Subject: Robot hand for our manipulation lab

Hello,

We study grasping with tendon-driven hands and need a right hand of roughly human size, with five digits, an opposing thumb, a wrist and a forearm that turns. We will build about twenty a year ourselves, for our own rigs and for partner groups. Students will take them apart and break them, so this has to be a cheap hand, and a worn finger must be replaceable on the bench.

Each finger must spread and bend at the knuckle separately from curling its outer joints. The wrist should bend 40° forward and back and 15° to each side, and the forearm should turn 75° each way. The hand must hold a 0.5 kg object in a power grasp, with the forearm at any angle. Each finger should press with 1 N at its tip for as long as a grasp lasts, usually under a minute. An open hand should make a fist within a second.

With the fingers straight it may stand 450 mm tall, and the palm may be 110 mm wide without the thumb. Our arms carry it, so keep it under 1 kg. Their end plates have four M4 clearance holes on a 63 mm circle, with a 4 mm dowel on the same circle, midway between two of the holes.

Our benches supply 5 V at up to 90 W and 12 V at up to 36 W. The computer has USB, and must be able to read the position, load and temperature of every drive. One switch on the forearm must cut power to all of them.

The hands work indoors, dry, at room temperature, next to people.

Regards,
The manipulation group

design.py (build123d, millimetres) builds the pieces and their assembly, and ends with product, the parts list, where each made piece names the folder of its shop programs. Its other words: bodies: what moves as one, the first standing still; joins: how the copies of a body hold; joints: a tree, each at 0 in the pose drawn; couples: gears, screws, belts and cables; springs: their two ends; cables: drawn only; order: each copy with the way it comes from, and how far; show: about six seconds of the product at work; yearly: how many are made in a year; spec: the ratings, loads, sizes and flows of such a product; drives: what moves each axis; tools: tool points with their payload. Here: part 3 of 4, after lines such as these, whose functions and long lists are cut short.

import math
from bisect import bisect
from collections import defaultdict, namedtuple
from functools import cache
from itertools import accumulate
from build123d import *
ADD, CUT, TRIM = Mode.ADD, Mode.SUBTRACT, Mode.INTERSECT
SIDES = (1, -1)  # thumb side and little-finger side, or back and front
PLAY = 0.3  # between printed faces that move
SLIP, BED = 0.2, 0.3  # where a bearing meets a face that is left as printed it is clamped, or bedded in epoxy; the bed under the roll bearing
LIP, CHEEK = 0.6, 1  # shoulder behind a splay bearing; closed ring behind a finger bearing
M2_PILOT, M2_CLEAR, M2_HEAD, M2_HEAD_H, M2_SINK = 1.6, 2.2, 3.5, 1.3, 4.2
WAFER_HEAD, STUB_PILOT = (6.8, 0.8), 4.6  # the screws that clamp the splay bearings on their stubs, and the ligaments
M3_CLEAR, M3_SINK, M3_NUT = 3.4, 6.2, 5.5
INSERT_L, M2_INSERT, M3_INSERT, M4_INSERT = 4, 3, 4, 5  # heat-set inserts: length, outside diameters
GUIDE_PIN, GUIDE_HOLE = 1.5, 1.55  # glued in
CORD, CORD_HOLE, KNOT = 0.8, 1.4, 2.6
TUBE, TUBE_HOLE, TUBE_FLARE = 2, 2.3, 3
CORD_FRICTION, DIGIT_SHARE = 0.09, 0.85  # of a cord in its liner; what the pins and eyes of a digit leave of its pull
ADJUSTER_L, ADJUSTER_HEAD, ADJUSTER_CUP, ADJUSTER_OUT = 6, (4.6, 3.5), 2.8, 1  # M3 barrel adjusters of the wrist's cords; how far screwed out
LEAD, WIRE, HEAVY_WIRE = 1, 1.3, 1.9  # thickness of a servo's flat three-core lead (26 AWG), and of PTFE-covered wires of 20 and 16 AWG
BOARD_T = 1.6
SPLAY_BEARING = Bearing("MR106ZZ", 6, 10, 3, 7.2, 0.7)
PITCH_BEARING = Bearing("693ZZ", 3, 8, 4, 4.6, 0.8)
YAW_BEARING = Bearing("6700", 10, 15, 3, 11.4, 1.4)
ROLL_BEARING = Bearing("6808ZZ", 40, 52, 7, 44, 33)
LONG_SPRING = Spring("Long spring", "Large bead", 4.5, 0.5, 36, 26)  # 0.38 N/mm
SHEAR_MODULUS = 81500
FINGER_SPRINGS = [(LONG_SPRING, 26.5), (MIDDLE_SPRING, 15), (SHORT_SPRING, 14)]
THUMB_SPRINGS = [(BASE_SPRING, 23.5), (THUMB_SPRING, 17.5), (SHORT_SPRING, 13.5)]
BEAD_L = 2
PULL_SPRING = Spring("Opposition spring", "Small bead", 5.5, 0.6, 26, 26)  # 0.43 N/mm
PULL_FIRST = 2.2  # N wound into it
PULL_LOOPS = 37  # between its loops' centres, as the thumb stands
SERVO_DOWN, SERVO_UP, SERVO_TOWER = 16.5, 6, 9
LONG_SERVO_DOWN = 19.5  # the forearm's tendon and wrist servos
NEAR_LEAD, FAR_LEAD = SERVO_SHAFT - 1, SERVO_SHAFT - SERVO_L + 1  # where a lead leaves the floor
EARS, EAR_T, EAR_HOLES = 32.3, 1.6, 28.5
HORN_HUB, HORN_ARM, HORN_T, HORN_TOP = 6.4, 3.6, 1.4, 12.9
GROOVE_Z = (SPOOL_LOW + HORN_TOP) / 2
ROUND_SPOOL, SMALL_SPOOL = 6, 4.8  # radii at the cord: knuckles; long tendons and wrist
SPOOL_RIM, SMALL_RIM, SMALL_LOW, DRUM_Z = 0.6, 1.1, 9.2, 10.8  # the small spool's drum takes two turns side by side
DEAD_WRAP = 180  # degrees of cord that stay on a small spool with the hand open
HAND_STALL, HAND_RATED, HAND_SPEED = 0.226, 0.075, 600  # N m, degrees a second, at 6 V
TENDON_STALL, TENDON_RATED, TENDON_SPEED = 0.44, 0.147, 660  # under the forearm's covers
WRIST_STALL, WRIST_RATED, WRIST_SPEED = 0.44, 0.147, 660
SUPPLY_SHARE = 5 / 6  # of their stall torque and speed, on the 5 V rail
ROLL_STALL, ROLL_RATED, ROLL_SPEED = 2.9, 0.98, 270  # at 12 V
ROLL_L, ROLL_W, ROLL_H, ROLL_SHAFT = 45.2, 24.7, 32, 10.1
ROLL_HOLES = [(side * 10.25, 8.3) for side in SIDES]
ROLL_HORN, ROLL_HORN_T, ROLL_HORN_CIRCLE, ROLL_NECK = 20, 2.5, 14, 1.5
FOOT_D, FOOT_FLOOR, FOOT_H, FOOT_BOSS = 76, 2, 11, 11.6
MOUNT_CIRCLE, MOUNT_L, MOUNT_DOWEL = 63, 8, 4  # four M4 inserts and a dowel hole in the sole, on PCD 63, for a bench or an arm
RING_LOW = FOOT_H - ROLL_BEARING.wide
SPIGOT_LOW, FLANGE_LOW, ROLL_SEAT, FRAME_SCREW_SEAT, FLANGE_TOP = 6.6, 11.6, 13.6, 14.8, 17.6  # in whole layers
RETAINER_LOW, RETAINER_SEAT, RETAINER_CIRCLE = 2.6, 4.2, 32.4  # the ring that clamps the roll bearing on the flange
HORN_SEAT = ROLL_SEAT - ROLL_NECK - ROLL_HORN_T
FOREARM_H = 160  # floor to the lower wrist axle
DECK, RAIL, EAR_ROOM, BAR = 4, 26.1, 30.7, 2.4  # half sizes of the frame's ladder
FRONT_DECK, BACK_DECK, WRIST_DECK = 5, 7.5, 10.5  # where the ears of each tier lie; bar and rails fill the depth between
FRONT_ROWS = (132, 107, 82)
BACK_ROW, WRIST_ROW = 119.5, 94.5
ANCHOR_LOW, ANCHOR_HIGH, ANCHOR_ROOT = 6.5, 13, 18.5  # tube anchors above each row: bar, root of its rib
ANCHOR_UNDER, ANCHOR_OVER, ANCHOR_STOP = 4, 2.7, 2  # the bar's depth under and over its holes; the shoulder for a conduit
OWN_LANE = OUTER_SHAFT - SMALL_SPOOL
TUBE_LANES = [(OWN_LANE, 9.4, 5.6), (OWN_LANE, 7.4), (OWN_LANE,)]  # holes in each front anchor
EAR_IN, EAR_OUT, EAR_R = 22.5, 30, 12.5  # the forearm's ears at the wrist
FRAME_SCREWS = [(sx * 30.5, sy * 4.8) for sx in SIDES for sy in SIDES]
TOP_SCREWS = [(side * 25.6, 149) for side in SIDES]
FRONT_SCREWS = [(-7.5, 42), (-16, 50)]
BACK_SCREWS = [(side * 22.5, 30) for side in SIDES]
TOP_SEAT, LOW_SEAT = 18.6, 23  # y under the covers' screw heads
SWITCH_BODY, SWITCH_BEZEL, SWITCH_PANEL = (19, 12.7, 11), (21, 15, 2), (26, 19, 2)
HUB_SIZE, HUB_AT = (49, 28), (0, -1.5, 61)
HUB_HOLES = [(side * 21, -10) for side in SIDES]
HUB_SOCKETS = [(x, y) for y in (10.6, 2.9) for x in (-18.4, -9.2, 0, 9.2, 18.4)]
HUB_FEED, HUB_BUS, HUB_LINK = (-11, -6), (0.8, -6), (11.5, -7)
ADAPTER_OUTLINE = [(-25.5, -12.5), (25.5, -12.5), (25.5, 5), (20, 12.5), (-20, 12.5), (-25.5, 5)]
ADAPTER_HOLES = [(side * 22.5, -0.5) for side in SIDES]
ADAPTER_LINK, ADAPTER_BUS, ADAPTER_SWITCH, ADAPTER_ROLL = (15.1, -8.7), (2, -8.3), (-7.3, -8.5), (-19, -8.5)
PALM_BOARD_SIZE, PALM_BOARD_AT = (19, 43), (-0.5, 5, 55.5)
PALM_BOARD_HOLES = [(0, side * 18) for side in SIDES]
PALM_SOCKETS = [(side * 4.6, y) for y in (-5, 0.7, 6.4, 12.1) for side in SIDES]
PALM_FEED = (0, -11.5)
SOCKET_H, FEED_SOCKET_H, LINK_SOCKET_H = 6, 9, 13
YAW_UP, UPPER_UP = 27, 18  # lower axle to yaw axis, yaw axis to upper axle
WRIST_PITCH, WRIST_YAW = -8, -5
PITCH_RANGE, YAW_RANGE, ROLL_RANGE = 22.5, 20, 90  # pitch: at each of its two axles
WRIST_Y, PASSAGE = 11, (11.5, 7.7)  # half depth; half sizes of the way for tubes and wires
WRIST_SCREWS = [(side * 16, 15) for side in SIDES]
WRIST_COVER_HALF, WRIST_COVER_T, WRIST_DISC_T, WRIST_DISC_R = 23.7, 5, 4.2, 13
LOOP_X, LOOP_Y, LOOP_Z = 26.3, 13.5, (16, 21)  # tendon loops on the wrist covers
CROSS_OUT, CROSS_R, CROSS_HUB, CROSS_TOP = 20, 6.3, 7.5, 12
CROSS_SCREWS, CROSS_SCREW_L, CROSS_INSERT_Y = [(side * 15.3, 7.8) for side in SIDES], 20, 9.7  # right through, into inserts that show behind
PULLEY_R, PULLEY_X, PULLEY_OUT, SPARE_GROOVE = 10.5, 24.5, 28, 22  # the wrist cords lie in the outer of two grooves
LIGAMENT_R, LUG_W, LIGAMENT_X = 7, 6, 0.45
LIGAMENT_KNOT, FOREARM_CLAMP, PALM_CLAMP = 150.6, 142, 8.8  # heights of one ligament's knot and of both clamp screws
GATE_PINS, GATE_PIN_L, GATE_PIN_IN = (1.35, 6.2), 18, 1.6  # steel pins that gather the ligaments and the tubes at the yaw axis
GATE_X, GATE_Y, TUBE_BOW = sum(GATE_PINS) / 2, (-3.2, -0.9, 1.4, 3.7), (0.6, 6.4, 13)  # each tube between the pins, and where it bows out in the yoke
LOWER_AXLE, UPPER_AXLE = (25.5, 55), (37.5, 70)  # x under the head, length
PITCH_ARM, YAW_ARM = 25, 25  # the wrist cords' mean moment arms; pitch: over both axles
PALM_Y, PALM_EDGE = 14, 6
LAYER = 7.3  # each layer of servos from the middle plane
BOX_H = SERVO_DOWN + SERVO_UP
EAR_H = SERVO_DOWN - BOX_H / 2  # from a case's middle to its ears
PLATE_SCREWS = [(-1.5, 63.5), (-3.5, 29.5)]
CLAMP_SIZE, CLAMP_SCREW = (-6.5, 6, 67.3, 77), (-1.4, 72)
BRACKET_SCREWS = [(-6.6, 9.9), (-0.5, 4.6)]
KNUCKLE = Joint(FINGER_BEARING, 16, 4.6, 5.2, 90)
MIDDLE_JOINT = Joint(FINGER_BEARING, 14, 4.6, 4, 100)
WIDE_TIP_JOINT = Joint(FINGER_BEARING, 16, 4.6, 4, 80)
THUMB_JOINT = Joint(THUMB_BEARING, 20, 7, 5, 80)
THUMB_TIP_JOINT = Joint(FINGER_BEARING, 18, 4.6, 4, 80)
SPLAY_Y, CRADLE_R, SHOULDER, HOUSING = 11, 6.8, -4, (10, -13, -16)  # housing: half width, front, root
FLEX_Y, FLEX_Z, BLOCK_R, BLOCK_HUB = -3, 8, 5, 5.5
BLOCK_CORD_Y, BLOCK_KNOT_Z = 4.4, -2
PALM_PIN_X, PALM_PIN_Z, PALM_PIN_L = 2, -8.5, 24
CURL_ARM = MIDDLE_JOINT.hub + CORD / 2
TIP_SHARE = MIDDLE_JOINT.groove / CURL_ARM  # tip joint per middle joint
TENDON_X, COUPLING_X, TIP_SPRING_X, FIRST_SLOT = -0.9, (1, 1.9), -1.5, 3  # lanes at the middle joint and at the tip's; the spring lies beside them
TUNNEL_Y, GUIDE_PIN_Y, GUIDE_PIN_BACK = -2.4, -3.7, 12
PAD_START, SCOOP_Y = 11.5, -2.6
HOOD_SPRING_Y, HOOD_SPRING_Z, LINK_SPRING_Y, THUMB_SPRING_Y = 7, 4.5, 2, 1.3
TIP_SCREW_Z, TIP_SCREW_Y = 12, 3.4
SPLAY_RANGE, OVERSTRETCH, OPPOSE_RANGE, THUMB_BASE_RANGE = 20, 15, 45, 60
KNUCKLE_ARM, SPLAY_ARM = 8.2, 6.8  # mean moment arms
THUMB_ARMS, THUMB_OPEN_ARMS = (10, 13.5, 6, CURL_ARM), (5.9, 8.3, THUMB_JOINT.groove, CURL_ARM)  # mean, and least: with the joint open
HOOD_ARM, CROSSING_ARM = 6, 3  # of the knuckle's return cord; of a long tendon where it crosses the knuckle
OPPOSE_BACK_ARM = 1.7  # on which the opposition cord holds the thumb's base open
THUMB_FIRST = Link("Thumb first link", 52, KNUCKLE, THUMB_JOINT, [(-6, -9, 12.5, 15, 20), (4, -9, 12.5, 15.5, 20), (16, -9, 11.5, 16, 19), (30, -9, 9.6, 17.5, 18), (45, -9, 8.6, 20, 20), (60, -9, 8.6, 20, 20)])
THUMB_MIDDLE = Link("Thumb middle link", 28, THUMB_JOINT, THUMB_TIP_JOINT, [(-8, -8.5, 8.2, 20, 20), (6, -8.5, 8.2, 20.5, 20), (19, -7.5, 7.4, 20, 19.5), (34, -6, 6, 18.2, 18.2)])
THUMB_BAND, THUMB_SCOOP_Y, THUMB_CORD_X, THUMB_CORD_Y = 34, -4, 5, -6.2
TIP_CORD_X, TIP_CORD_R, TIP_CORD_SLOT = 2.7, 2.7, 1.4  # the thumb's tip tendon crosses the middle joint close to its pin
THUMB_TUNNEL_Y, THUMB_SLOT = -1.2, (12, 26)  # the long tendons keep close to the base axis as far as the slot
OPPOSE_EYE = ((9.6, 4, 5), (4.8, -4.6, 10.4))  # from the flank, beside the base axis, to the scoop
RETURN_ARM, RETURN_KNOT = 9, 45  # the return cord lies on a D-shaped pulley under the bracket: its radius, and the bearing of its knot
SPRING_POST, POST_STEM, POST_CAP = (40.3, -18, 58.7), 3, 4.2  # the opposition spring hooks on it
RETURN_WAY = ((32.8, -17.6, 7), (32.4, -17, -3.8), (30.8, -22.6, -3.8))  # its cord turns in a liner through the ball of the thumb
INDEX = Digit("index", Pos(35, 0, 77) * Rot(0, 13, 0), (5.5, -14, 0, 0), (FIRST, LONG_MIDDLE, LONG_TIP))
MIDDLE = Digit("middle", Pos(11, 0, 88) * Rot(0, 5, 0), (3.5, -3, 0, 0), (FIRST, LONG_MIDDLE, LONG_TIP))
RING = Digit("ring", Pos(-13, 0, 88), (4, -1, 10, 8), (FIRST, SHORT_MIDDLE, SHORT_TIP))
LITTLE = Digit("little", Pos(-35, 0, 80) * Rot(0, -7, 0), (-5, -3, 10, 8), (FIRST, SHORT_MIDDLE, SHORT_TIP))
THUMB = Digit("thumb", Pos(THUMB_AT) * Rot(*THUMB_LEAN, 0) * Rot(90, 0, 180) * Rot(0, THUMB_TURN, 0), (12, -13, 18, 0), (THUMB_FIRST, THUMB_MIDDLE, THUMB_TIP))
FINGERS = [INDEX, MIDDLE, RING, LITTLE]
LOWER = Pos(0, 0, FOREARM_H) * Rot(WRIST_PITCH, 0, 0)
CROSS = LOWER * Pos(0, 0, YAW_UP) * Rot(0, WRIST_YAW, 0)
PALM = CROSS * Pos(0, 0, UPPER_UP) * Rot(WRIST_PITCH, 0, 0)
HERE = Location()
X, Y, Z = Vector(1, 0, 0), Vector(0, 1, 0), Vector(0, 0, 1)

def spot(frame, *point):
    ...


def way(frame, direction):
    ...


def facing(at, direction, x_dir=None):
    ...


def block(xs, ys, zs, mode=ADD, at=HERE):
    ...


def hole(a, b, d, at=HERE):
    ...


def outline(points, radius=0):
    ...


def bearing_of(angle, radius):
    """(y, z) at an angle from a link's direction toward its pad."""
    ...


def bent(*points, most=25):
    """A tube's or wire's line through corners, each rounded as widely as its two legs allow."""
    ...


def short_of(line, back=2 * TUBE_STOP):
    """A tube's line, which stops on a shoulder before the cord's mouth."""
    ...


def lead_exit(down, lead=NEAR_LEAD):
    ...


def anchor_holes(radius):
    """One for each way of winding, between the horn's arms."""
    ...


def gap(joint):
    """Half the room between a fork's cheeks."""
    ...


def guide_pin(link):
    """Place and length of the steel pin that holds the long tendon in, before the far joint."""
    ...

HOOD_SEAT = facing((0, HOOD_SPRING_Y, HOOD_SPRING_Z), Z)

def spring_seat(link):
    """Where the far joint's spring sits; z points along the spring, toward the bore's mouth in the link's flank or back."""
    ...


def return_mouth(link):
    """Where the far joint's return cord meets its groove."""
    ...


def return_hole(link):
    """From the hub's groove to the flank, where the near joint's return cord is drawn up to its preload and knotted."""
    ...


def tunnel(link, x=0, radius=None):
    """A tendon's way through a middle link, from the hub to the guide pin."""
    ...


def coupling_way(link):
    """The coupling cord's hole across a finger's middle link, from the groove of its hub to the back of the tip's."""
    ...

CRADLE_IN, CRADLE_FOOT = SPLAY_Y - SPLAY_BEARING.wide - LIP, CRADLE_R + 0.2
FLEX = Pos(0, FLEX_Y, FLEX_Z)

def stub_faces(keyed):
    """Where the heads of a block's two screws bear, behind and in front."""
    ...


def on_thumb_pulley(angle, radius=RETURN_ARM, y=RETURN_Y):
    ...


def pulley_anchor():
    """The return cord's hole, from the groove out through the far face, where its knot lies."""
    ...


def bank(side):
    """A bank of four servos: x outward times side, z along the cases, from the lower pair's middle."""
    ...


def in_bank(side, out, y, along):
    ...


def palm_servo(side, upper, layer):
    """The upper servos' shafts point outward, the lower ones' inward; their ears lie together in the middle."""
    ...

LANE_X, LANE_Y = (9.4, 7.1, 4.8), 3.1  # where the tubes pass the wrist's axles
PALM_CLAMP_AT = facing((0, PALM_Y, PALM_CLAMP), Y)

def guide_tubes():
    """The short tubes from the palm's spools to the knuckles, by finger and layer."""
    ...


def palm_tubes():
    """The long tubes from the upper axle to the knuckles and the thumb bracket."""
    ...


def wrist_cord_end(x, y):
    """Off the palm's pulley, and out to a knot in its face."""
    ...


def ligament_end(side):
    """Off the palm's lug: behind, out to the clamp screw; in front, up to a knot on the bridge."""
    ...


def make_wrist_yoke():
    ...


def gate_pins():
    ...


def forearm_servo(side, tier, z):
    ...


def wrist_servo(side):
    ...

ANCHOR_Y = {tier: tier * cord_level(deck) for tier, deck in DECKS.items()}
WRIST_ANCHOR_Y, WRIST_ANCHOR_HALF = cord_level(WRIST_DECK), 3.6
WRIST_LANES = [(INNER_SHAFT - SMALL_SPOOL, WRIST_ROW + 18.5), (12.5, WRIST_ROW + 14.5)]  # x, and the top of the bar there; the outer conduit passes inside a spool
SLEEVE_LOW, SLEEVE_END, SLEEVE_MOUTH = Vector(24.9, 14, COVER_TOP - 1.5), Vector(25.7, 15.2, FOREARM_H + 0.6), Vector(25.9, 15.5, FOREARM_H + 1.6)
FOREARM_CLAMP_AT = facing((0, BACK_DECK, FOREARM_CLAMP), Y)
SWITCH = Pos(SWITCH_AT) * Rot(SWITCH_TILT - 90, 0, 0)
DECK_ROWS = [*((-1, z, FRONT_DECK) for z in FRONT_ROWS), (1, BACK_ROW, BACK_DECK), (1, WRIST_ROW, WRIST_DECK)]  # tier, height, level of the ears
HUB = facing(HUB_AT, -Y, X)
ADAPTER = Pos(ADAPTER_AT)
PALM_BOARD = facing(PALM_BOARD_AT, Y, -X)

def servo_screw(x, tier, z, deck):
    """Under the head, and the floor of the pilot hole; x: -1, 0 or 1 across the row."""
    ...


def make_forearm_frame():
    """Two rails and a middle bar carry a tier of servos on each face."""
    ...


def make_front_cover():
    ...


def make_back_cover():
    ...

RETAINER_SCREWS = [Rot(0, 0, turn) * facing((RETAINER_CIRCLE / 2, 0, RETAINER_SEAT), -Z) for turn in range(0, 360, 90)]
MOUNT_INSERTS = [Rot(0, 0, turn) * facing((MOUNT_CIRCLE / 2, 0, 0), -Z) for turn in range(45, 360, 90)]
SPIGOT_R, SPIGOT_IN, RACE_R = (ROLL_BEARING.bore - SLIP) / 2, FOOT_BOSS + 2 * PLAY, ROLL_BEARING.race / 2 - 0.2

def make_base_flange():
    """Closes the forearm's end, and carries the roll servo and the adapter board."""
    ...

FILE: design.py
@cache
def make_bearing_retainer():
    """Screwed up into the flange's spigot, it clamps the roll bearing's inner ring against the shoulder"""
    top = SPIGOT_LOW - 2 * SLIP
    with BuildPart() as ring:
        with BuildSketch(Plane.XZ):
            Polygon((SPIGOT_IN, RETAINER_LOW), (RACE_R, RETAINER_LOW), (RACE_R, RING_LOW), (SPIGOT_R, RING_LOW), (SPIGOT_R, top - 0.4), (SPIGOT_R - 0.4, top), (SPIGOT_IN, top), align=None)
        revolve(axis=Axis.Z)
        for at in RETAINER_SCREWS:
            hole((0, 0, 0), (0, 0, -5), M2_CLEAR, at)
            hole((0, 0, 0), (0, 0, 5), M2_SINK, at)
    return ring.part


@cache
def make_foot():
    """The roll bearing floats in its wet epoxy while the horn's screws are tightened, so the horn alone sets its height and centre."""
    seat, bed = (ROLL_BEARING.outside + SLIP) / 2, RING_LOW - BED
    with BuildPart() as foot:
        with BuildSketch(Plane.XZ) as profile:
            Polygon((0, 0), (FOOT_D / 2, 0), (FOOT_D / 2, FOOT_H), (seat, FOOT_H), (seat, bed), (seat - 1.8, bed), (seat - 1.8, FOOT_FLOOR), (FOOT_BOSS, FOOT_FLOOR), (FOOT_BOSS, HORN_SEAT), (0, HORN_SEAT), align=None)
            chamfer([v for v in profile.vertices() if v.X > seat - 0.1 and abs(v.Y - bed) > 0.1], 0.6)
        revolve(axis=Axis.Z)
        block((-3, 3), (seat - 3, FOOT_D), (FOOT_FLOOR, FOOT_H), CUT)  # a notch to lever the bearing out, once warmed
        for at in MOUNT_INSERTS:
            hole((0, 0, 0), (0, 0, -MOUNT_L - 1.4), M4_INSERT, at)
        hole((MOUNT_CIRCLE / 2, 0, 0), (MOUNT_CIRCLE / 2, 0, MOUNT_L), MOUNT_DOWEL)
        for at in RETAINER_SCREWS:  # a driver reaches them, so the foot comes off with its bearing
            hole((0, 0, 0), (0, 0, RETAINER_SEAT), M2_SINK, at)
        with Locations(Rot(180, 0, 0)):
            with PolarLocations(ROLL_HORN_CIRCLE / 2, 4):
                CounterBoreHole(M3_CLEAR / 2, M3_SINK / 2, HORN_SEAT - 3.5, HORN_SEAT)
    return foot.part


# ================================================================ boards (bare)
def bare_board(points, holes):
    with BuildPart() as board:
        extrude(outline(points, 1), amount=BOARD_T, dir=Z)
        with Locations(*[(x, y, BOARD_T) for x, y in holes]):
            Hole(M2_CLEAR / 2)
    return board.part


def corners(size):
    return [(sx * size[0] / 2, sy * size[1] / 2) for sx, sy in ((-1, -1), (1, -1), (1, 1), (-1, 1))]


@cache
def make_adapter_board():
    return bare_board(ADAPTER_OUTLINE, ADAPTER_HOLES)


@cache
def make_forearm_board():
    return bare_board(corners(HUB_SIZE), HUB_HOLES)


@cache
def make_palm_board():
    return bare_board(corners(PALM_BOARD_SIZE), PALM_BOARD_HOLES)


# ================================================================ where each copy stands, what it moves with, and how it goes in
PLACES, BODIES, COILS = defaultdict(list), defaultdict(list, foot=[]), {}
JOINS, JOINTS, COUPLES, SPRINGS, DRIVES, CABLES = [], [], [], [], [], []
WHITE, PINK, PTFE, BLACK, RED = "#e8e6dc plastic", "#c98a72 plastic", "#a9c8e6 plastic", "black rubber", "#b0202a plastic"


def listed(vector, digits=3):
    return [round(v, digits) + 0 for v in vector]


def place(piece, at, body, *joins):
    PLACES[piece].append(at)
    name = f"{piece}-{len(PLACES[piece])}"
    BODIES[body].append(name)
    JOINS.extend([name, other, how] for other, how in joins)
    return name


def put(names, frame=None, direction=Z, travel=25):
    step = {"put": [names] if isinstance(names, str) else list(names)}
    return step | {"from": listed(way(frame, direction), 6), "travel": travel} if frame else step


def aside(name, steps, frame, direction=Z, travel=40):
    return [{"group": name, "steps": steps}, put("@" + name, frame, direction, travel)]


def fitted(piece, at, body, *joins, travel=20):
    """A screw, pin or insert that comes in along its own z."""
    # An insert's "press" is its knurl, melted in with a hot tip
    return put(place(piece, at, body, *joins), at, Z, travel)


def bearing(size, at, seat, seat_body, shaft_body, *shaft, how="press"):
    """shaft: the inner ring's join; it has none where a screw, an axle or shoulders keep it."""
    outer = place(f"Bearing {size.name} outer ring", at, seat_body, (seat, how))
    inner = place(f"Bearing {size.name} inner ring", at, shaft_body, *shaft)
    return put([outer, inner], at, Z, 12)


def joint(name, on, moves, frame, axis, span=None, now=0, kind="hinge"):
    """span: the whole range from the straight pose; now: where it stands."""
    JOINTS.append({"name": name, "type": kind, "on": on, "moves": moves, "at": listed(frame.position, 4), "axis": listed(way(frame, axis), 6)} | ({"range": [round(v - now, 2) for v in span]} if span else {}))


def on(body, frame, line):
    """A cable's points along a bent line."""
    marks = [(line[0], 0), *((edge, t) for edge in line for t in ((0.5, 1) if edge.geom_type == GeomType.CIRCLE and edge.length > 0.6 * edge.radius else (1,)) if edge.length > 0.5)]
    return [[body, listed(spot(frame, edge @ t)), listed(way(frame, edge % t))] for edge, t in marks]


def taut(*stations):
    """A cable's points through (body, frame, point) stations."""
    points = [spot(frame, point) for _, frame, point in stations]
    legs = [b - a for a, b in zip(points, points[1:])]
    ways = [legs[0], *(a / a.length**2 + b / b.length**2 for a, b in zip(legs, legs[1:])), legs[-1]]
    return [[body, listed(p), listed(w.normalized())] for (body, _, _), p, w in zip(stations, points, ways)]


def cable(d, finish, through):
    CABLES.append({"d": d, "finish": finish, "through": through})


def feed(through, d=WIRE):
    """Ground, supply and bus, side by side."""
    for k, finish in enumerate((BLACK, RED, WHITE), -1):
        cable(d, finish, [[body, listed(Vector(at) + Vector(k, k, k) * 0.72 * d), along] for body, at, along in through])


Servo = namedtuple("Servo", "name at case shaft spool pull")


def servo(name, at, body, spool, horn, tangent, toward, turn=0, kind="Hand"):
    """A servo with its spool. The cord leaves at `tangent` (servo coordinates) for `toward`; gives it, the names of its case and shaft, and its spool's steps."""
    # A knuckle's whole stroke takes 190 of its servo's 300 degrees, a long tendon's 290 of 360 at most; the zero is set to take up the rest.
    turned = at * Rot(0, 0, turn)
    case, shaft = place(f"{kind} servo", at, body), place(f"{kind} servo shaft", turned, name)
    arms = place(horn, turned, name, (shaft, "press"))  # pushed on the spline, and kept by its screw
    drum = place(spool, turned, name, (arms, "press"))  # tight on the hub; the horn's arms key it and shut it in
    screw = fitted("Horn screw", turned * Pos(0, 0, HORN_TOP), name)  # with thread lock; it only keeps the horn on
    joint(name, body, name, at, Z)
    pull = math.copysign(1, way(at, tangent).cross(-toward).dot(way(at, Z)))
    return Servo(name, at, case, shaft, drum, pull), [case, shaft], [*aside(name + " horn", [put(drum), put(arms, at, Z, 8)], at, Z, 15), screw]


def corded(follows, moved, ratio):
    COUPLES.append({"follows": follows, "drive": moved, "ratio": round(ratio, 4), "cable": True})


def tendon(motor, moved, ratio):
    corded(motor.name, moved, motor.pull * ratio)


def passed(through):
    """The share of a cord's pull that comes through its tube's bends, and over the digit's pins and eyes."""
    ways = [Vector(along) for _, _, along in through]
    return DIGIT_SHARE * math.exp(-CORD_FRICTION * sum(math.radians(a.get_angle(b)) for a, b in zip(ways, ways[1:])))


def drive(name, motor, ratio, data=(HAND_RATED, HAND_STALL, HAND_SPEED), share=1, spring=0, partner=None, most=math.inf):
    """share: what reaches the joint, in servos, after friction and on its least arm; spring: N mm that its return takes."""
    rated, stall = (torque * ratio * share - spring / 1000 for torque in (data[0], data[1] * SUPPLY_SHARE))
    DRIVES.append({"joint": name, "by": [motor.case, motor.shaft], "rated": round(min(rated, most), 3), "peak": round(stall, 3), "speed": round(data[2] * SUPPLY_SHARE / ratio)} | ({"with": partner} if partner else {}))


def knot(body, at, along):
    cable(KNOT, WHITE, [[body, listed(at + along * up), listed(along)] for up in (0.1, 2)])


def spring_force(spring, length):
    return SHEAR_MODULUS * spring.wire**4 / (8 * (spring.d - spring.wire) ** 3 * spring.coils) * (spring.free - length)


def closed_torque(spring, open_length, arm, sweep):
    return spring_force(spring, open_length - arm * math.radians(sweep)) * arm


# N mm that the return springs take: a closed knuckle; a curled finger, at its middle joint; the thumb's opposition and base open, where their cords' arms leave the least, and its other joints closed.
KNUCKLE_RETURN = closed_torque(*FINGER_SPRINGS[0], HOOD_ARM, OVERSTRETCH + KNUCKLE.sweep)
CURL_RETURN = sum(share * closed_torque(*spring, size.groove, size.sweep) for spring, size, share in zip(FINGER_SPRINGS[1:], (MIDDLE_JOINT, WIDE_TIP_JOINT), (1, TIP_SHARE)))
PULL_OPEN = PULL_LOOPS + PULL_SPRING.d - RETURN_ARM * math.radians(OPPOSE_RANGE + THUMB.pose[0])
OPPOSE_RETURN = (PULL_FIRST - spring_force(PULL_SPRING, PULL_OPEN)) * RETURN_ARM / DIGIT_SHARE
THUMB_RETURNS = [
    OPPOSE_RETURN,
    spring_force(*THUMB_SPRINGS[0]) * HOOD_ARM + OPPOSE_RETURN * OPPOSE_BACK_ARM / THUMB_OPEN_ARMS[0],
    *(closed_torque(*spring, size.groove, size.sweep) for spring, size in zip(THUMB_SPRINGS[1:], (THUMB_JOINT, THUMB_TIP_JOINT))),
]
# Cords only pull, so a straight finger that touches nothing splays with what its return spring leaves (N m); the peak holds where it presses on something.
FREE_SPLAY = spring_force(LONG_SPRING, FINGER_SPRINGS[0][1] - HOOD_ARM * math.radians(OVERSTRETCH)) * HOOD_ARM * SPLAY_ARM / KNUCKLE_ARM / 1000


# ---------------------------------------------------------------- digits
Built = namedtuple("Built", "frames bodies copies joints steps")


def return_spring(spring, open_length, seat, body, moved, arm, span, now):
    """A cord over the back of the joint draws a bead against the spring. It is knotted behind the bead on the bench, and tied off last at its other end."""
    name, rate = moved + " return", -math.radians(arm)
    length = round(2 * (open_length + rate * (now - span[0]))) / 2  # as the joint stands
    piece = f"{spring.piece} at {length:g}"
    COILS[piece] = spring
    coil = place(piece, seat, body)
    bead = place(spring.bead, seat * Pos(0, 0, length), name)
    joint(name, body, name, seat * Pos(0, 0, length), Z, sorted(rate * (v - now) for v in span), kind="slide")
    SPRINGS.append({"copy": coil, "from": [body, listed(seat.position)], "to": [name, listed(spot(seat, 0, 0, length))]})
    return rate, [put(coil, seat, Z, 60), put(bead, seat, Z, 35)], [(name, seat, (0, 0, length + BEAD_L)), (body, seat, (0, 0, 0.5))]


def pinned(size, at, tongue, tongue_body, fork, fork_body):
    start = at * facing((-size.span / 2, 0, 0), X)
    pin = place(f"Pin {size.bearing.bore} x {size.span}", start, tongue_body, (tongue, "press"))
    return [put(pin, start, Z, 22), *(bearing(size.bearing, at * facing((side * (gap(size) + CHEEK), 0, 0), side * X), fork, fork_body, tongue_body, (pin, "press")) for side in SIDES)]


def digit(d):
    first, middle, tip = d.links
    seat = PALM * d.seat
    frames = [seat * Rot(0, d.pose[0], 0)]
    for step, angle in zip((FLEX, Pos(0, 0, first.length), Pos(0, 0, middle.length)), d.pose[1:]):
        frames.append(frames[-1] * step * Rot(angle, 0, 0))
    bodies = [f"{d.name} {part}" for part in ("block", "first link", "middle link", "tip link")]
    copies = [place(piece, at, body) for piece, at, body in zip(("Thumb block" if d is THUMB else "Knuckle block", *(link.piece for link in d.links)), frames, bodies)]
    names = [f"{d.name} {part}" for part in (("opposition", "base") if d is THUMB else ("splay", "knuckle")) + ("middle", "tip")]
    swing, bend = (OPPOSE_RANGE, THUMB_BASE_RANGE) if d is THUMB else (SPLAY_RANGE, KNUCKLE.sweep)
    spans = [(-swing, swing), (-OVERSTRETCH, bend), (0, first.far.sweep), (0, middle.far.sweep)]
    for k, parent in enumerate(("palm", *bodies[:3])):
        joint(names[k], parent, bodies[k], frames[k], X if k else Y, spans[k], d.pose[k])

    inside = {1: [put(copies[1])], 2: [put(copies[2])]}
    inner, outer = return_hole(middle)
    anchors = {  # where each return cord runs after it leaves its spring
        1: [(bodies[1], frames[1], (0, HOOD_SPRING_Y, 2.2)), (bodies[0], frames[0], (0, BLOCK_CORD_Y, 5)), (bodies[0], frames[0], (0, BLOCK_CORD_Y, BLOCK_KNOT_Z - 1))],
        2: [(bodies[1], frames[1], return_mouth(first)), (bodies[2], frames[2], inner), (bodies[2], frames[2], (inner + outer) / 2)],
        3: [(bodies[2], frames[2], return_mouth(middle)), (bodies[3], frames[3], (0, 4, 2)), (bodies[3], frames[3], (0, TIP_SCREW_Y + 0.5, TIP_SCREW_Z - 2.2))],
    }
    for k, host, at, arm in ((1, 1, HOOD_SEAT, HOOD_ARM), (2, 1, spring_seat(first), first.far.groove), (3, 2, spring_seat(middle), middle.far.groove)):
        rate, steps, cord = return_spring(*(THUMB_SPRINGS if d is THUMB else FINGER_SPRINGS)[k - 1], frames[host] * at, bodies[host], names[k], arm, spans[k], d.pose[k])
        inside[host] += steps
        corded(names[k] + " return", names[k], rate)
        cable(CORD, PINK if k == 3 else WHITE, taut(*cord, *anchors[k]))
    for k, link in ((1, first), (2, middle)):
        if link is not THUMB_FIRST:
            at, length = guide_pin(link)
            inside[k].append(fitted(f"Pin {GUIDE_PIN} x {length}", frames[k] * at, bodies[k], (copies[k], "glue")))

    end = [put(copies[3]), fitted("Insert M2", frames[3] * facing((0, -INSERT_L, TIP_SCREW_Z), -Y), bodies[3], (copies[3], "press")), fitted("Tendon screw", frames[3] * facing((0, TIP_SCREW_Y, TIP_SCREW_Z), Y), bodies[3])]
    steps = [
        *inside[1], put(copies[0], frames[1], -Z), *pinned(KNUCKLE, frames[1], copies[0], bodies[0], copies[1], bodies[1]),
        *aside(bodies[2], inside[2], frames[2], Z, 20), *pinned(first.far, frames[2], copies[2], bodies[2], copies[1], bodies[1]),
        *aside(bodies[3], end, frames[3], Z, 20), *pinned(middle.far, frames[3], copies[3], bodies[3], copies[2], bodies[2]),
    ]
    if d is THUMB:
        cap = place("Thumb cap", frames[3], bodies[3], (copies[3], "press"))
        steps.append(put(cap, frames[3], Z, 60))
        next(j for j in JOINTS if j["name"] == names[3])["flexes"] = cap
    housing = THUMB_BRACKET if d is THUMB else PALM_FRAME
    stubs = [bearing(SPLAY_BEARING, seat * facing((0, side * (CRADLE_IN + LIP), 0), side * Y), housing, "palm", bodies[0]) for side in SIDES]
    if d is THUMB:
        stubs.append(put(place("Thumb pulley", frames[0], bodies[0]), frames[0], Y, 8))
    keepers = [fitted("Stub screw", frames[0] * facing((0, side * face, 0), side * Y), bodies[0], travel=8) for side, face in zip(SIDES, stub_faces(d is THUMB))]
    return Built(frames, bodies, copies, names, [*aside(d.name, steps, seat, Z, 25), *stubs, *keepers])


def over_joint(built, k, link, x, radius=CURL_ARM, end=48):
    """A cord's stations from the guide pin of link k, round the pad side of the next link's hub."""
    hub = [(k, Vector(x, *bearing_of(105, radius)) + Z * link.length), (k + 1, (x, *bearing_of(end, radius)))]
    return [(built.bodies[n], built.frames[n], point) for n, point in ((k, (x, TUNNEL_Y, link.length - GUIDE_PIN_BACK)), *hub)]


def into_tip(built, middle):
    return [*over_joint(built, 2, middle, 0, end=56), *((built.bodies[3], built.frames[3], point) for point in ((0, -2, 4.4), (0, TIP_SCREW_Y + 0.4, TIP_SCREW_Z - 3.3)))]


def coupling_cord(built, first, middle):
    """Tied round the first link's guide pin, and drawn taut under the tip's screw with the finger straight."""
    start, end = coupling_way(middle)
    across = [(built.bodies[2], built.frames[2], start + (end - start) * share) for share in (0.08, 0.2, 0.8, 1)]
    over = [(built.bodies[3], built.frames[3], (COUPLING_X[1] - inward, y, z)) for inward, y, z in ((0, CURL_ARM + 0.1, 1.5), (0.2, CURL_ARM + 0.1, 7), (0.6, TIP_SCREW_Y + 1.2, TIP_SCREW_Z - 1.8))]
    return over_joint(built, 1, first, COUPLING_X[0], first.far.groove, 52) + across + over


def through_block(built, x, y):
    """A long tendon's stations through the knuckle, close to both of its axes."""
    return [(built.bodies[0], built.frames[0], (x, -4.7, 0.4)), (built.bodies[0], built.frames[0], (x, FLEX_Y + TUNNEL_Y, FLEX_Z + 3.4)), (built.bodies[1], built.frames[1], (x, y, 7))]


def thumb_cord(n):
    """Opposition, base, middle or tip, from the bracket to its knot."""
    # The first two touch nothing at the block: their station there is a point of a free span
    thumb, x, lane = BUILT["thumb"], (THUMB_CORD_X, -THUMB_CORD_X, 0, TIP_CORD_X)[n], 0.45 * (1 if n == 3 else -1)
    in_block, in_link, in_middle = (lambda *points, k=k: [(thumb.bodies[k], thumb.frames[k], p) for p in points] for k in (0, 1, 2))
    band = in_link(*((x, THUMB_CORD_Y, z) for z in (THUMB_BAND - 2, THUMB_BAND + 2, THUMB_BAND + 12)))
    if n == 0:
        return in_block((13, -4, 3)) + in_link(*OPPOSE_EYE) + band
    if n == 1:
        return in_block((-2, -12, 12)) + band
    if n == 2:  # tied round the middle link's guide pin
        outer = in_middle(*tunnel(THUMB_MIDDLE))
    else:
        start, end = tunnel(THUMB_MIDDLE, TIP_CORD_X, TIP_CORD_R)
        outer = in_middle(start, start + (end - start) / 6, end - (end - start) / 6, end) + into_tip(thumb, THUMB_MIDDLE)[1:]
    return through_block(thumb, lane, THUMB_TUNNEL_Y) + in_link((lane, THUMB_TUNNEL_Y - 0.4, THUMB_SLOT[0])) + band + outer


def off_spool(motor, tangent, body, route, groove=DRUM_Z):
    """The bare cord between a spool and the mouth of its tube."""
    return taut((motor.name, motor.at, Vector(tangent) + Z * groove), (body, HERE, route[0][1]))[:1]


# ---------------------------------------------------------------- the large pieces and the wrist's joints
FOOT = place("Foot", HERE, "foot")
FLANGE, FRAME = place("Base flange", HERE, "forearm"), place("Forearm frame", HERE, "forearm")
YOKE, WRIST_CROSS = place("Wrist yoke", LOWER, "wrist"), place("Wrist cross", CROSS, "cross")
PALM_FRAME, THUMB_BRACKET = place("Palm frame", PALM, "palm"), place("Thumb bracket", PALM, "palm")
joint("forearm roll", "foot", "forearm", Pos(0, 0, FOOT_H), Z, (-ROLL_RANGE, ROLL_RANGE))
joint("wrist pitch", "forearm", "wrist", LOWER, X, (-PITCH_RANGE, PITCH_RANGE), WRIST_PITCH)
joint("wrist yaw", "wrist", "cross", CROSS, Y, (-YAW_RANGE, YAW_RANGE), WRIST_YAW)
joint("upper wrist pitch", "cross", "palm", PALM, X, (-PITCH_RANGE, PITCH_RANGE), WRIST_PITCH)
corded("upper wrist pitch", "wrist pitch", 1)  # by the crossed ligaments
BUILT = {d.name: digit(d) for d in (*FINGERS, THUMB)}


def through_wrist(x, y):
    return [[body, listed(spot(frame, x, y, z)), listed(way(frame, Z))] for body, frame, z in (("wrist", LOWER, 15), ("cross", CROSS, 2))]


def through_gate(side, x, y, gate_y):
    """A tube bows outward above the lower axle, which gives it slack for the wrist's range, and passes the pins close to the yaw axis."""
    out, across, up = TUBE_BOW
    stations = (("wrist", LOWER, (x + side * out, math.copysign(across, y), up)), ("cross", CROSS, (side * GATE_X, gate_y, 0)))
    return [[body, listed(spot(frame, point)), listed(way(frame, Z))] for body, frame, point in stations]


def plugged(board, socket, *points, high=SOCKET_H):
    """A lead's last corners: it comes down square onto its socket."""
    return [*points, spot(board, *socket, BOARD_T + high + 3.6), spot(board, *socket, BOARD_T + high - 1)]


def opposition_spring():
    """Hooked on the palm's post, with a cord from its other loop round the thumb's pulley. Its 5.5 to 11.6 N turn the thumb back with 49 to 104 N mm,
    against 21 of the thumb's weight at most."""
    thumb, name, rate = BUILT["thumb"], "thumb opposition return", math.radians(RETURN_ARM)
    along = Vector(RETURN_WAY[0]) - Vector(SPRING_POST)
    hook = PULL_SPRING.d / 2 - PULL_SPRING.wire - 0.05  # inside a loop
    at = PALM * facing(SPRING_POST, along, Y.cross(along)) * Pos(0, 0, hook - POST_STEM / 2)
    end = at * Pos(0, 0, PULL_LOOPS + PULL_SPRING.d / 2)
    coil, bead = place(PULL_SPRING.piece, at, "palm"), place(PULL_SPRING.bead, end, name)
    joint(name, "palm", name, end, Z, [rate * (v - THUMB.pose[0]) for v in (-OPPOSE_RANGE, OPPOSE_RANGE)], kind="slide")
    JOINTS[-1]["slack"] = True  # the bead closes the cord's eye round the loop, and hangs on the cord
    corded(name, thumb.joints[0], rate)
    SPRINGS.append({"copy": coil, "from": ["palm", listed(spot(at, 0, 0, -hook))], "to": [name, listed(end.position)]})
    liner, seat, block_at = on("palm", PALM, bent(*RETURN_WAY)), PALM * THUMB.seat, thumb.frames[0]
    cable(TUBE, PTFE, liner)  # heat-flared at both ends
    mouth = spot(THUMB.seat.inverse(), RETURN_WAY[-1])
    leaves = math.degrees(math.atan2(mouth.X, mouth.Z) + math.acos(RETURN_ARM / math.hypot(mouth.X, mouth.Z)))
    wrap = [[body, listed(spot(frame, on_thumb_pulley(angle))), listed(way(frame * Rot(0, angle, 0), X))] for body, frame, angle in (("palm", seat, leaves), (thumb.bodies[0], block_at, RETURN_KNOT - 25), (thumb.bodies[0], block_at, RETURN_KNOT))]
    cable(CORD, WHITE, [[name, listed(end.position), liner[0][2]], *liner, *wrap])
    knot(thumb.bodies[0], spot(block_at, pulley_anchor()[1]), way(block_at, Y))
    return [{"put": [coil], "path": [listed(way(at, Z) * (POST_STEM / 2 - hook), 4), listed(way(PALM, -Y) * 10, 4)]}, put(bead, PALM, -Y, 10)]


def palm_unit():
    """Eight servos in pairs, front and back: the upper pairs work the outer fingers' knuckles, the lower pairs the inner ones'."""
    steps = [put(PALM_FRAME)]
    sockets = {side: sorted((s for s in PALM_SOCKETS if s[0] * side < 0), key=lambda s: s[1]) for side in SIDES}
    for side, pairs in ((1, (MIDDLE, INDEX)), (-1, (RING, LITTLE))):
        for upper, finger in enumerate(pairs):
            built, motors = BUILT[finger.name], []
            for layer in SIDES:
                local = palm_servo(side, upper, layer)
                tangent = way(local.inverse(), -Y) * ROUND_SPOOL
                motor, unit, spool = servo(f"{finger.name} {'back' if layer > 0 else 'front'} spool", PALM * local, "palm", "Round spool", "Short horn", tangent, way(PALM, Z))
                steps += aside(motor.name, [put(unit), *spool], PALM, layer * Y, 35)
                hand = -layer * (side if finger is not RING else 1)  # the side of the knuckle that it pulls
                tube = on("palm", PALM, guide_tubes()[finger.name, layer])
                cable(TUBE, PTFE, tube)  # heat-flared at both ends, so that the cord can drag it neither way
                cable(TUBE_FLARE, WHITE, [["palm", listed(Vector(tube[-1][1]) - Vector(tube[-1][2]) * back), tube[-1][2]] for back in (0.6, 0)])
                ends = [(built.bodies[1], built.frames[1], (hand * x, y, z)) for x, y, z in ((5.4, -4.1, PAD_START - 1.5), (5.4, -2.2, 18))]
                span = (built.bodies[0], HERE, (Vector(tube[-1][1]) + spot(*ends[0][1:])) / 2)  # a free span beside the block
                cable(CORD, WHITE, off_spool(motor, tangent, "palm", tube, GROOVE_Z) + tube + taut(("palm", HERE, tube[-1][1]), span, *ends)[1:])
                motors.append((motor, hand, passed(tube)))

                start, socket = spot(local, lead_exit(SERVO_DOWN)), sockets[side][2 * upper + (layer > 0)]
                slot = in_bank(side, BOX_H / 2 + 1.3, layer * LAYER, -10.6)
                edge, behind = PALM_BOARD_AT[0] + side * (PALM_BOARD_SIZE[0] / 2 + 1), PALM_BOARD_AT[1] + BOARD_T + SOCKET_H + 3.6
                if upper:
                    routes = [[start, (edge, layer * LAYER + 3.5, 46.5), (edge, behind, 52)]]
                elif layer < 0 < side:  # its three wires lie loose over the palm
                    routes = [[start, slot + Vector(0, -4, 0), slot + Vector(0, -7.2 - k / 2, 3), *swing, (8.6, -17.6 - k / 2, 42 + k), (edge, -6, 48 + k), (edge, behind, 48 + k)] for k, swing in enumerate(([(31, -14.6, 23), (22, -19, 32)], [(27, -15.6, 9), (13, -17.3, 27)], [(22, -16.4, 6), (10, -18.3, 15)]))]
                else:
                    routes = [[start, slot + Y * 3.5, Vector(slot.X, behind - 1 + layer / 2, slot.Z + 1), (side * 20, behind - 1 + layer / 2, 36)]]
                for route in routes:
                    cable(LEAD, WHITE if len(routes) > 1 else RED if (side, layer, upper) == (-1, -1, 1) else BLACK, on("palm", PALM, bent(*plugged(PALM_BOARD, socket, *route), most=12 if len(routes) > 1 else 3.2)))
            # Both spools turn with both joints, alike to flex and oppositely to splay; each is listed with one joint
            shares = [share for _, _, share in motors]
            for (motor, hand, _), name, arm, partner in zip(motors, built.joints, (SPLAY_ARM, KNUCKLE_ARM), built.joints[1::-1]):
                tendon(motor, name, (hand if arm == SPLAY_ARM else 1) * arm / ROUND_SPOOL)
                if arm == SPLAY_ARM:
                    drive(name, motor, arm / ROUND_SPOOL, share=min(shares), partner=partner, most=FREE_SPLAY)
                else:
                    drive(name, motor, arm / ROUND_SPOOL, share=sum(shares), spring=KNUCKLE_RETURN, partner=partner)
            steps += [fitted(f"Pin {GUIDE_PIN} x {PALM_PIN_L}", PALM * finger.seat * facing((x * PALM_PIN_X, SPLAY_Y, PALM_PIN_Z), -Y), "palm", (PALM_FRAME, "glue"), travel=30) for x in SIDES]
        steps += [fitted("Screw 2 x 8", PALM * facing(in_bank(side, EAR_T - EAR_H, layer * LAYER, EAR_HOLES / 2), way(bank(side), side * X)), "palm", travel=40) for layer in SIDES]

    def screwed(name, holes, depth, piece):
        return [put(name, PALM, -Y), *(fitted(piece, PALM * facing((x, -PALM_Y - depth, z), -Y), "palm") for x, z in holes)]

    board = PALM * PALM_BOARD
    return [
        *steps, put(place("Palm board", board, "palm"), board), *(fitted("Screw 2 x 6", board * Pos(x, y, BOARD_T), "palm") for x, y in PALM_BOARD_HOLES),
        *screwed(place("Tube clamp", PALM, "palm"), [CLAMP_SCREW], 1, "Screw 2 x 8"),
        *screwed(place("Palm plate", PALM, "palm"), PLATE_SCREWS, 1.4, "Screw 2 x 6"),
        *screwed(THUMB_BRACKET, BRACKET_SCREWS, 2.4, "Screw 2 x 8"),
        *(step for built in BUILT.values() for step in built.steps), *opposition_spring(),
    ]


def long_tube(name, side, tier, row):
    """From its anchor in the forearm, close by both wrist axles, into the palm; gives it, and the cord's mouth."""
    seat, enter, leave = ANCHOR_LOW + ANCHOR_STOP, ANCHOR_LOW - 3, ANCHOR_HIGH + 3
    if tier < 0:
        turns = [(side * TUBE_LANES[k][row - k], ANCHOR_Y[tier], FRONT_ROWS[k] + up) for k in range(row, -1, -1) for up in (seat if k == row else enter, leave + 2 * (0 < k < row))]
    else:
        turns = [(side * OWN_LANE, ANCHOR_Y[tier], BACK_ROW + up) for up in (seat, leave + 4)]
    lane = (side * LANE_X[row], tier * LANE_Y)
    gate = through_gate(side, *lane, GATE_Y[row if tier < 0 else -1])
    return on("forearm", HERE, bent(*turns, (*lane, FOREARM_H - (3 if tier < 0 else 8)), (*lane, FOREARM_H + 2), most=9)) + gate + on("palm", PALM, short_of(palm_tubes()[name])), ("palm", PALM, palm_tubes()[name][-1] @ 1)


LEAD_LANES = {-1: 16.2, 1: -12.4}  # y of each tier's leads, over the other tier's ears


def hub_lead(start, socket, tier, k):
    """Down the corridor beside the rails; the front tier's leads start at the back, and come round the board's edge."""
    side, gate = math.copysign(1, start.X), FRONT_ROWS[-1] - 9 - 1.6 * k
    x, y = side * (27 + 0.9 * k), LEAD_LANES[tier]
    turn = [(x, y, gate), (side * 26.4, 3, gate), (side * 26.4, -12.7, gate)] if tier < 0 else [(x, y, gate)]
    cable(LEAD, BLACK, on("forearm", HERE, bent(*plugged(HUB, socket, start, (side * 28.6, (start.Y + y) / 2, start.Z - 0.5), (x, y, start.Z - 5), *turn), most=10)))

def forearm_unit():
    """Six tendon servos in front; two more and the wrist's pair behind."""
    thumb = BUILT["thumb"]
    tendons = {1: ["thumb base", "thumb middle", "thumb tip", "index"], -1: ["little", "thumb opposition", "ring", "middle"]}
    steps = [put(FRAME), *(fitted("Insert M3", facing((x, y, FLANGE_TOP), -Z), "forearm", (FRAME, "press")) for x, y in FRAME_SCREWS)]
    units, adjusters, spools, wrist = [], [], [], []
    for side, names in tendons.items():
        sockets = [s for s in HUB_SOCKETS if s[0] * side > 0 or s[0] == 0 and (s[1] == HUB_SOCKETS[0][1]) == (side > 0)]
        for k, name in enumerate(names):
            tier, row, z = (-1, k, FRONT_ROWS[k]) if k < 3 else (1, 2, BACK_ROW)
            at, tangent = forearm_servo(side, tier, z), -X * SMALL_SPOOL
            if name in BUILT:
                built, finger = BUILT[name], next(d for d in FINGERS if d.name == name)
                moved, crossed, ratio = built.joints[2], built.joints[1], CURL_ARM * (1 + TIP_SHARE) / SMALL_SPOOL  # the coupling cord makes both joints one
                least, spring = 1, CURL_RETURN
                wound = CROSSING_ARM * (finger.pose[1] + OVERSTRETCH) + CURL_ARM * sum(finger.pose[2:])
                first, middle, _ = finger.links
                run = [*through_block(built, 0, TUNNEL_Y), (built.bodies[1], built.frames[1], (TENDON_X / 2, TUNNEL_Y, 22)), *over_joint(built, 1, first, TENDON_X), *into_tip(built, middle)]
                cable(CORD, PINK, taut(*coupling_cord(built, first, middle)))
                corded(built.joints[3], moved, TIP_SHARE)
            else:
                n = thumb.joints.index(name)
                moved, crossed, ratio = name, thumb.joints[n - 1] if n > 1 else None, THUMB_ARMS[n] / SMALL_SPOOL
                least, spring = THUMB_OPEN_ARMS[n] / THUMB_ARMS[n], THUMB_RETURNS[n]
                turned = [angle + back for angle, back in zip(THUMB.pose, (OPPOSE_RANGE, OVERSTRETCH, 0, 0))]
                wound = THUMB_ARMS[n] * turned[n] + CROSSING_ARM * turned[1] * (n != 1) + TIP_CORD_R * turned[2] * (n == 3)
                run = thumb_cord(n)
            up = way(at, Y).Z
            turn = 135 + round(up) * (wound / SMALL_SPOOL + DEAD_WRAP)
            motor, unit, spool = servo(name + " spool", at, "forearm", "Small spool", "Long horn", tangent, Z, turn, "Tendon")
            knot(motor.name, spot(at * Rot(0, 0, turn), anchor_holes(SMALL_SPOOL)[0] + Z * HORN_TOP), way(at, Z))
            tendon(motor, moved, ratio)  # it also takes up what the joints that it crosses pay out
            tube, mouth = long_tube(name, side, tier, row)
            drive(moved, motor, ratio, (TENDON_RATED, TENDON_STALL, TENDON_SPEED), least * passed(tube), spring, crossed)
            cable(TUBE, PTFE, tube)
            cable(CORD, PINK if name in BUILT else WHITE, off_spool(motor, tangent, "forearm", tube) + tube + taut(mouth, *run))
            hub_lead(spot(at, lead_exit(LONG_SERVO_DOWN)), sockets[k], tier, k % 3)
            units.append(put(unit, at, Z, 40))
            spools += spool

        at = wrist_servo(side)  # pulls the back cord of its own side, and pays out the front cord of the other
        motor, unit, spool = servo(f"wrist {'inner' if side > 0 else 'outer'} spool", at, "forearm", "Small spool", "Long horn", -X * SMALL_SPOOL, Z, kind="Wrist")
        wrist.append(motor)
        for hole_at in anchor_holes(SMALL_SPOOL):
            knot(motor.name, spot(at, hole_at + Z * HORN_TOP), Y)
        (inner, _), (outer, _) = WRIST_LANES
        y0, y1 = WRIST_ANCHOR_Y, WRIST_ANCHOR_Y + 1.2  # the conduits bow out over the back row's anchor
        routes = (
            (WRIST_LANES[1], -X, side, 1, [(side * outer, y0, 117), (side * outer, y1, 125), (side * outer, y1, 138), (side * 20.6, LOOP_Y + 1, 150)]),
            (WRIST_LANES[0], X, -side, -1, [(side * inner, y0, 119), (side * inner, y1, 126), (side * inner, y1, 134), (side * inner, y1 - 1, 143 + 3 * side), (-side * 14, 11, 150.5 + side), (-side * 18, -10, 149.5)]),
        )
        for (lane, top), tangent, x, y, over in routes:
            seat = Pos(side * lane, y0, top + ADJUSTER_OUT)  # screwed out until the loop is taut
            steps.append({"put": [place("Insert M3", Pos(side * lane, y0, top), "forearm", (FRAME, "press"))], "path": [[0, 0, INSERT_L + 1], [0, 15, 0]]})
            adjusters.append({"put": [place("Barrel adjuster", seat, "forearm")], "path": [[0, 0, ADJUSTER_L], [0, 15, 0]]})
            tube = on("forearm", HERE, bent(spot(seat, 0, 0, ADJUSTER_HEAD[1] - ADJUSTER_CUP), *over, *((x * p.X, y * p.Y, p.Z) for p in (SLEEVE_LOW, SLEEVE_END))))
            cable(TUBE, PTFE, tube)
            loop = [("wrist", LOWER, (x * LOOP_X, y * LOOP_Y, z)) for z in (LOOP_Z[0] - 1, LOOP_Z[1] + 3)]
            cable(TUBE, PTFE, taut(*loop))  # a liner, glued into the cover's loop
            entry = [["forearm", listed(spot(seat, 0, 0, -ADJUSTER_L)), [0, 0, 1]]]
            mouth, tied = ("forearm", HERE, (x * SLEEVE_MOUTH.X, y * SLEEVE_MOUTH.Y, SLEEVE_MOUTH.Z)), on("palm", PALM, wrist_cord_end(x, y))
            span = taut(mouth, *loop, ("cross", CROSS, (x * (PULLEY_X + 0.6), y * (PULLEY_R + 1.2), 8)), ("palm", HERE, tied[0][1]))[:-1]
            cable(CORD, PINK, off_spool(motor, tangent * SMALL_SPOOL, "forearm", entry, DRUM_Z + y * CORD / 2) + entry + tube + span + tied)
        hub_lead(spot(at, lead_exit(LONG_SERVO_DOWN, FAR_LEAD)), sockets[4], 1, 1)
        units.append(put(unit, at, Z, 40))
        spools += spool
    # Both spools turn with pitch and with yaw; each is listed with one
    # Either axis has its whole range, and the servos' 300 degrees round off the corners where both are at their ends
    # The wrist is rated by what it holds, which friction helps
    for motor, name, arm, partner in zip(wrist, ("wrist pitch", "wrist yaw"), (PITCH_ARM, YAW_ARM), ("wrist yaw", "wrist pitch")):
        tendon(motor, name, -arm / SMALL_SPOOL)
        drive(name, motor, arm / SMALL_SPOOL, (WRIST_RATED, WRIST_STALL, WRIST_SPEED), 2, partner=partner)

    screws = [fitted("Screw 2 x 8" if x == 0 else "Screw 2 x 6", facing(servo_screw(x, tier, z, deck)[0], tier * Y), "forearm", travel=30) for tier, z, deck in DECK_ROWS for x in (1, 0, -1)]
    board = [put(place("Forearm board", HUB, "forearm"), HUB), *(fitted("Screw 2 x 6", HUB * Pos(x, y, BOARD_T), "forearm") for x, y in HUB_HOLES)]
    return steps + units + screws + adjusters + spools + board


def base_unit():
    case, horn = place("Roll servo", Pos(0, 0, ROLL_SEAT), "forearm"), place("Roll servo horn", Pos(0, 0, ROLL_SEAT), "foot")
    DRIVES.append({"joint": "forearm roll", "by": [case, horn], "rated": ROLL_RATED, "peak": ROLL_STALL, "speed": ROLL_SPEED})
    gate = FRONT_ROWS[-1] - 13

    def tab(u, v):
        return [spot(SWITCH, 3.5 * u, 3.25 * v, -SWITCH_BODY[2] - z) for z in (5, 9)]

    def wire(d, finish, *points):
        cable(d, finish, on("forearm", HERE, bent(*points, most=10)))

    def pin(board, socket, dx, high):
        return [spot(board, socket[0] + dx, socket[1], BOARD_T + high + z) for z in (-1, 5.5)]

    for v in SIDES:  # 12 V: out to one pole of the switch, and back
        wire(WIRE, RED, *tab(-1, v), *pin(ADAPTER, ADAPTER_SWITCH, 1.5 * v, FEED_SOCKET_H - 3)[::-1])
    wire(HEAVY_WIRE, RED, *tab(1, 1), (7, 8, gate + 1), *pin(ADAPTER, ADAPTER_LINK, -2.5, LINK_SOCKET_H)[::-1])  # 5 V: through the other pole to the forearm board
    wire(HEAVY_WIRE, RED, *tab(1, -1), (26.6, 9, gate - 1), (26.6, -13, gate - 1), (18, -21.6, 62), *pin(HUB, HUB_LINK, -2.5, LINK_SOCKET_H)[::-1])
    wire(HEAVY_WIRE, BLACK, *pin(ADAPTER, ADAPTER_LINK, 2.5, LINK_SOCKET_H), (26.6, 6, gate - 3.2), (26.6, -12, gate - 3.2), (21, -20.6, 58), *pin(HUB, HUB_LINK, 2.5, LINK_SOCKET_H)[::-1])
    wire(LEAD, WHITE, *pin(ADAPTER, ADAPTER_BUS, 0, SOCKET_H), (10, 14, 63), (26.2, 12, gate - 5.2), (26.2, -11, gate - 5.2), (10, -14.6, 62), *pin(HUB, HUB_BUS, 0, SOCKET_H)[::-1])  # bus and its ground
    feed(on("forearm", HERE, bent(*plugged(ADAPTER, ADAPTER_ROLL, (-ROLL_W / 2, 8, 38), (-27.4, 8, 38), (-27.4, 9.5, 59.7)), most=10)), LEAD)
    return [
        put(FLANGE), put([case, horn], HERE, Z, 50),
        *(fitted("Screw 2 x 6", facing((x, y, FLANGE_LOW), -Z), "forearm") for x, y in ROLL_HOLES),
        put(place("Adapter board", ADAPTER, "forearm"), HERE),
        *(fitted("Screw 2 x 6", ADAPTER * Pos(x, y, BOARD_T), "forearm") for x, y in ADAPTER_HOLES),
    ]


def axle(size, frame, body, piece):
    """The lock nut is run up only until the end play is gone."""
    head, length = size
    nut = fitted("Lock nut M3", frame * facing((head - length + 4.5, 0, 0), -X, Y), body, travel=25)
    return [nut, fitted(piece, frame * facing((head, 0, 0), X), body, travel=length + 15)]


def pitch_bearings(frame, outer, seat, seat_body, axle_body):
    return [bearing(PITCH_BEARING, frame * facing((side * (outer - PITCH_BEARING.wide), 0, 0), side * X), seat, seat_body, axle_body) for side in SIDES]


def wrist_unit():
    plate = place("Cross plate", CROSS, "cross")
    cross = [
        put(WRIST_CROSS), *(fitted("Insert M3", CROSS * facing((x, CROSS_INSERT_Y, z), Y), "cross", (WRIST_CROSS, "press")) for x, z in CROSS_SCREWS),
        *(fitted(f"Pin {GUIDE_PIN} x {GATE_PIN_L}", CROSS * facing((x, PASSAGE[1] + GATE_PIN_IN, 0), -Y), "cross", (WRIST_CROSS, "glue")) for x in gate_pins()),
        *pitch_bearings(PALM, CROSS_OUT, WRIST_CROSS, "cross", "palm"), put(plate, CROSS, -Y),
        *(fitted("Countersunk screw M3 x 20", CROSS * facing((x, PLAY - WRIST_Y, z), -Y), "cross", travel=30) for x, z in CROSS_SCREWS),
    ]
    steps = [put(YOKE), *pitch_bearings(LOWER, EAR_IN - PLAY, YOKE, "wrist", "forearm")]
    steps += [fitted("Insert M3", LOWER * facing((x, side * WRIST_Y, z), side * Y), "wrist", (YOKE, "press")) for x, z in WRIST_SCREWS for side in SIDES]
    for turn in (180, 0):
        at = LOWER * Rot(0, 0, turn)
        cover = place("Wrist cover", at, "wrist")
        ring = bearing(YAW_BEARING, at * facing((0, -WRIST_Y - YAW_BEARING.wide, YAW_UP), Y), cover, "wrist", "cross", (WRIST_CROSS if turn else plate, "glue"))  # the stub is bedded in it as the cover goes on
        steps += aside(f"wrist cover {turn}", [put(cover), ring], at, -Y, 15)
        steps += [fitted("Screw M3 x 8", at * facing((x, 1.5 - WRIST_Y - WRIST_COVER_T, z), -Y), "wrist") for x, z in WRIST_SCREWS]
        steps += aside("wrist cross", cross, LOWER, -Y, 30) * bool(turn)
    return steps


def ligaments():
    """They cross between the lugs, so that both axles turn alike, and pass between the pins on the yaw axis, so that yaw leaves them taut.
    Each is knotted at one end; the other is drawn tight, wound once round its screw and clamped."""
    r, lower = LIGAMENT_R + 0.1, Pos(0, 0, FOREARM_H)
    for side in SIDES:  # by the side on which it meets the palm
        x = -side * LIGAMENT_X
        if side > 0:
            start = [(x, DECK, LIGAMENT_KNOT), (x, -DECK - 0.5, LIGAMENT_KNOT + 0.2)]
        else:
            start = [(1.4, BACK_DECK + 0.3, FOREARM_CLAMP + WAFER_HEAD[0] / 2 + 0.4), (1, BACK_DECK, LIGAMENT_KNOT)]
        end = on("palm", PALM, ligament_end(side))
        span = [("forearm", lower, (x, -side * r, -1.5)), ("wrist", LOWER, (x, -side * (r - 0.2), 2.4)), ("cross", CROSS, (x / 2, side * 1.4, 0)), ("palm", PALM, (x, side * (r - 0.2), -2.4))]
        cable(CORD, PINK, taut(*(("forearm", HERE, p) for p in start), *span, ("palm", HERE, end[0][1]))[:-1] + end)
    return [fitted("Cord screw", PALM * PALM_CLAMP_AT, "palm"), fitted("Cord screw", FOREARM_CLAMP_AT, "forearm")]


def foot_unit():
    """The bearing is clamped on the flange first; the foot goes over it, and is screwed to the horn while the epoxy is wet."""
    clamped = bearing(ROLL_BEARING, facing((0, 0, FOOT_H), -Z), FOOT, "foot", "forearm", how="glue")
    retainer = [put(place("Bearing retainer", HERE, "forearm"), HERE, -Z), *(fitted("Screw 2 x 8", at, "forearm") for at in RETAINER_SCREWS)]
    inserts = [fitted("Insert M4", at, "foot", (FOOT, "press")) for at in MOUNT_INSERTS]
    screws = [fitted("Screw M3 x 6", Rot(0, 0, turn) * facing((ROLL_HORN_CIRCLE / 2, 0, HORN_SEAT - 3.5), -Z), "foot") for turn in range(0, 360, 90)]
    return [clamped, *retainer, *aside("foot", [put(FOOT), *inserts], HERE, -Z, 20), *screws]


def covers():
    steps = []
    for piece, tier, low in (("Back cover", 1, BACK_SCREWS), ("Front cover", -1, FRONT_SCREWS)):
        cover = place(piece, HERE, "forearm")
        switch = [put(place("Power switch", SWITCH, "forearm", (cover, "snap")), SWITCH)] if tier > 0 else []
        steps += aside(piece, [put(cover), *switch], HERE, tier * Y, 45) if switch else [put(cover, HERE, tier * Y, 45)]
        steps += [fitted(screw, facing((x, tier * y, z), tier * Y), "forearm") for screw, y, holes in (("Screw 2 x 14", TOP_SEAT, TOP_SCREWS), ("Screw 2 x 6", LOW_SEAT, low)) for x, z in holes]
    return steps


ORDER = [
    *forearm_unit(),
    *aside("base", base_unit(), HERE, -Z, 60),
    *(fitted("Screw M3 x 6", facing((x, y, FRAME_SCREW_SEAT), -Z), "forearm") for x, y in FRAME_SCREWS),
    *foot_unit(),
    *aside("wrist", wrist_unit(), LOWER, Z, 30), *axle(LOWER_AXLE, Pos(0, 0, FOREARM_H), "forearm", "Screw M3 x 55"),
    *aside("hand", palm_unit(), PALM, Z, 30), *axle(UPPER_AXLE, PALM, "palm", "Screw M3 x 70"),
    *ligaments(), *covers(),
]

FEED_LANE = (-8.6, 3.2)
feed(on("forearm", HERE, bent(*plugged(HUB, HUB_FEED, (*FEED_LANE, FOREARM_H + 2), (*FEED_LANE, 152), (-14, 10, 146.5), (-27.8, 18.6, 139), (-27.8, 18.6, 66), (-26.4, 3, 65), (-26.4, -12, 65), (-19, -18, 58), high=FEED_SOCKET_H)[::-1], most=12)) + through_wrist(*FEED_LANE) + on("palm", PALM, bent(*plugged(PALM_BOARD, PALM_FEED, (*FEED_LANE, -4), (*FEED_LANE, 8), (-4, 8, 24), (-1, 20, 36), high=FEED_SOCKET_H), most=12)))


def copies(piece, shape):
    return [at * shape for at in PLACES[piece]]


if __name__ == "__main__":
    assembly = Compound(children=[
        *copies("Foot", make_foot()),  # Foot
        *copies("Base flange", make_base_flange()),  # Base flange
        *copies("Bearing retainer", make_bearing_retainer()),  # Bearing retainer
        *copies("Forearm frame", make_forearm_frame()),  # Forearm frame
        *copies("Front cover", make_front_cover()),  # Front cover
        *copies("Back cover", make_back_cover()),  # Back cover
        *copies("Wrist yoke", make_wrist_yoke()),  # Wrist yoke
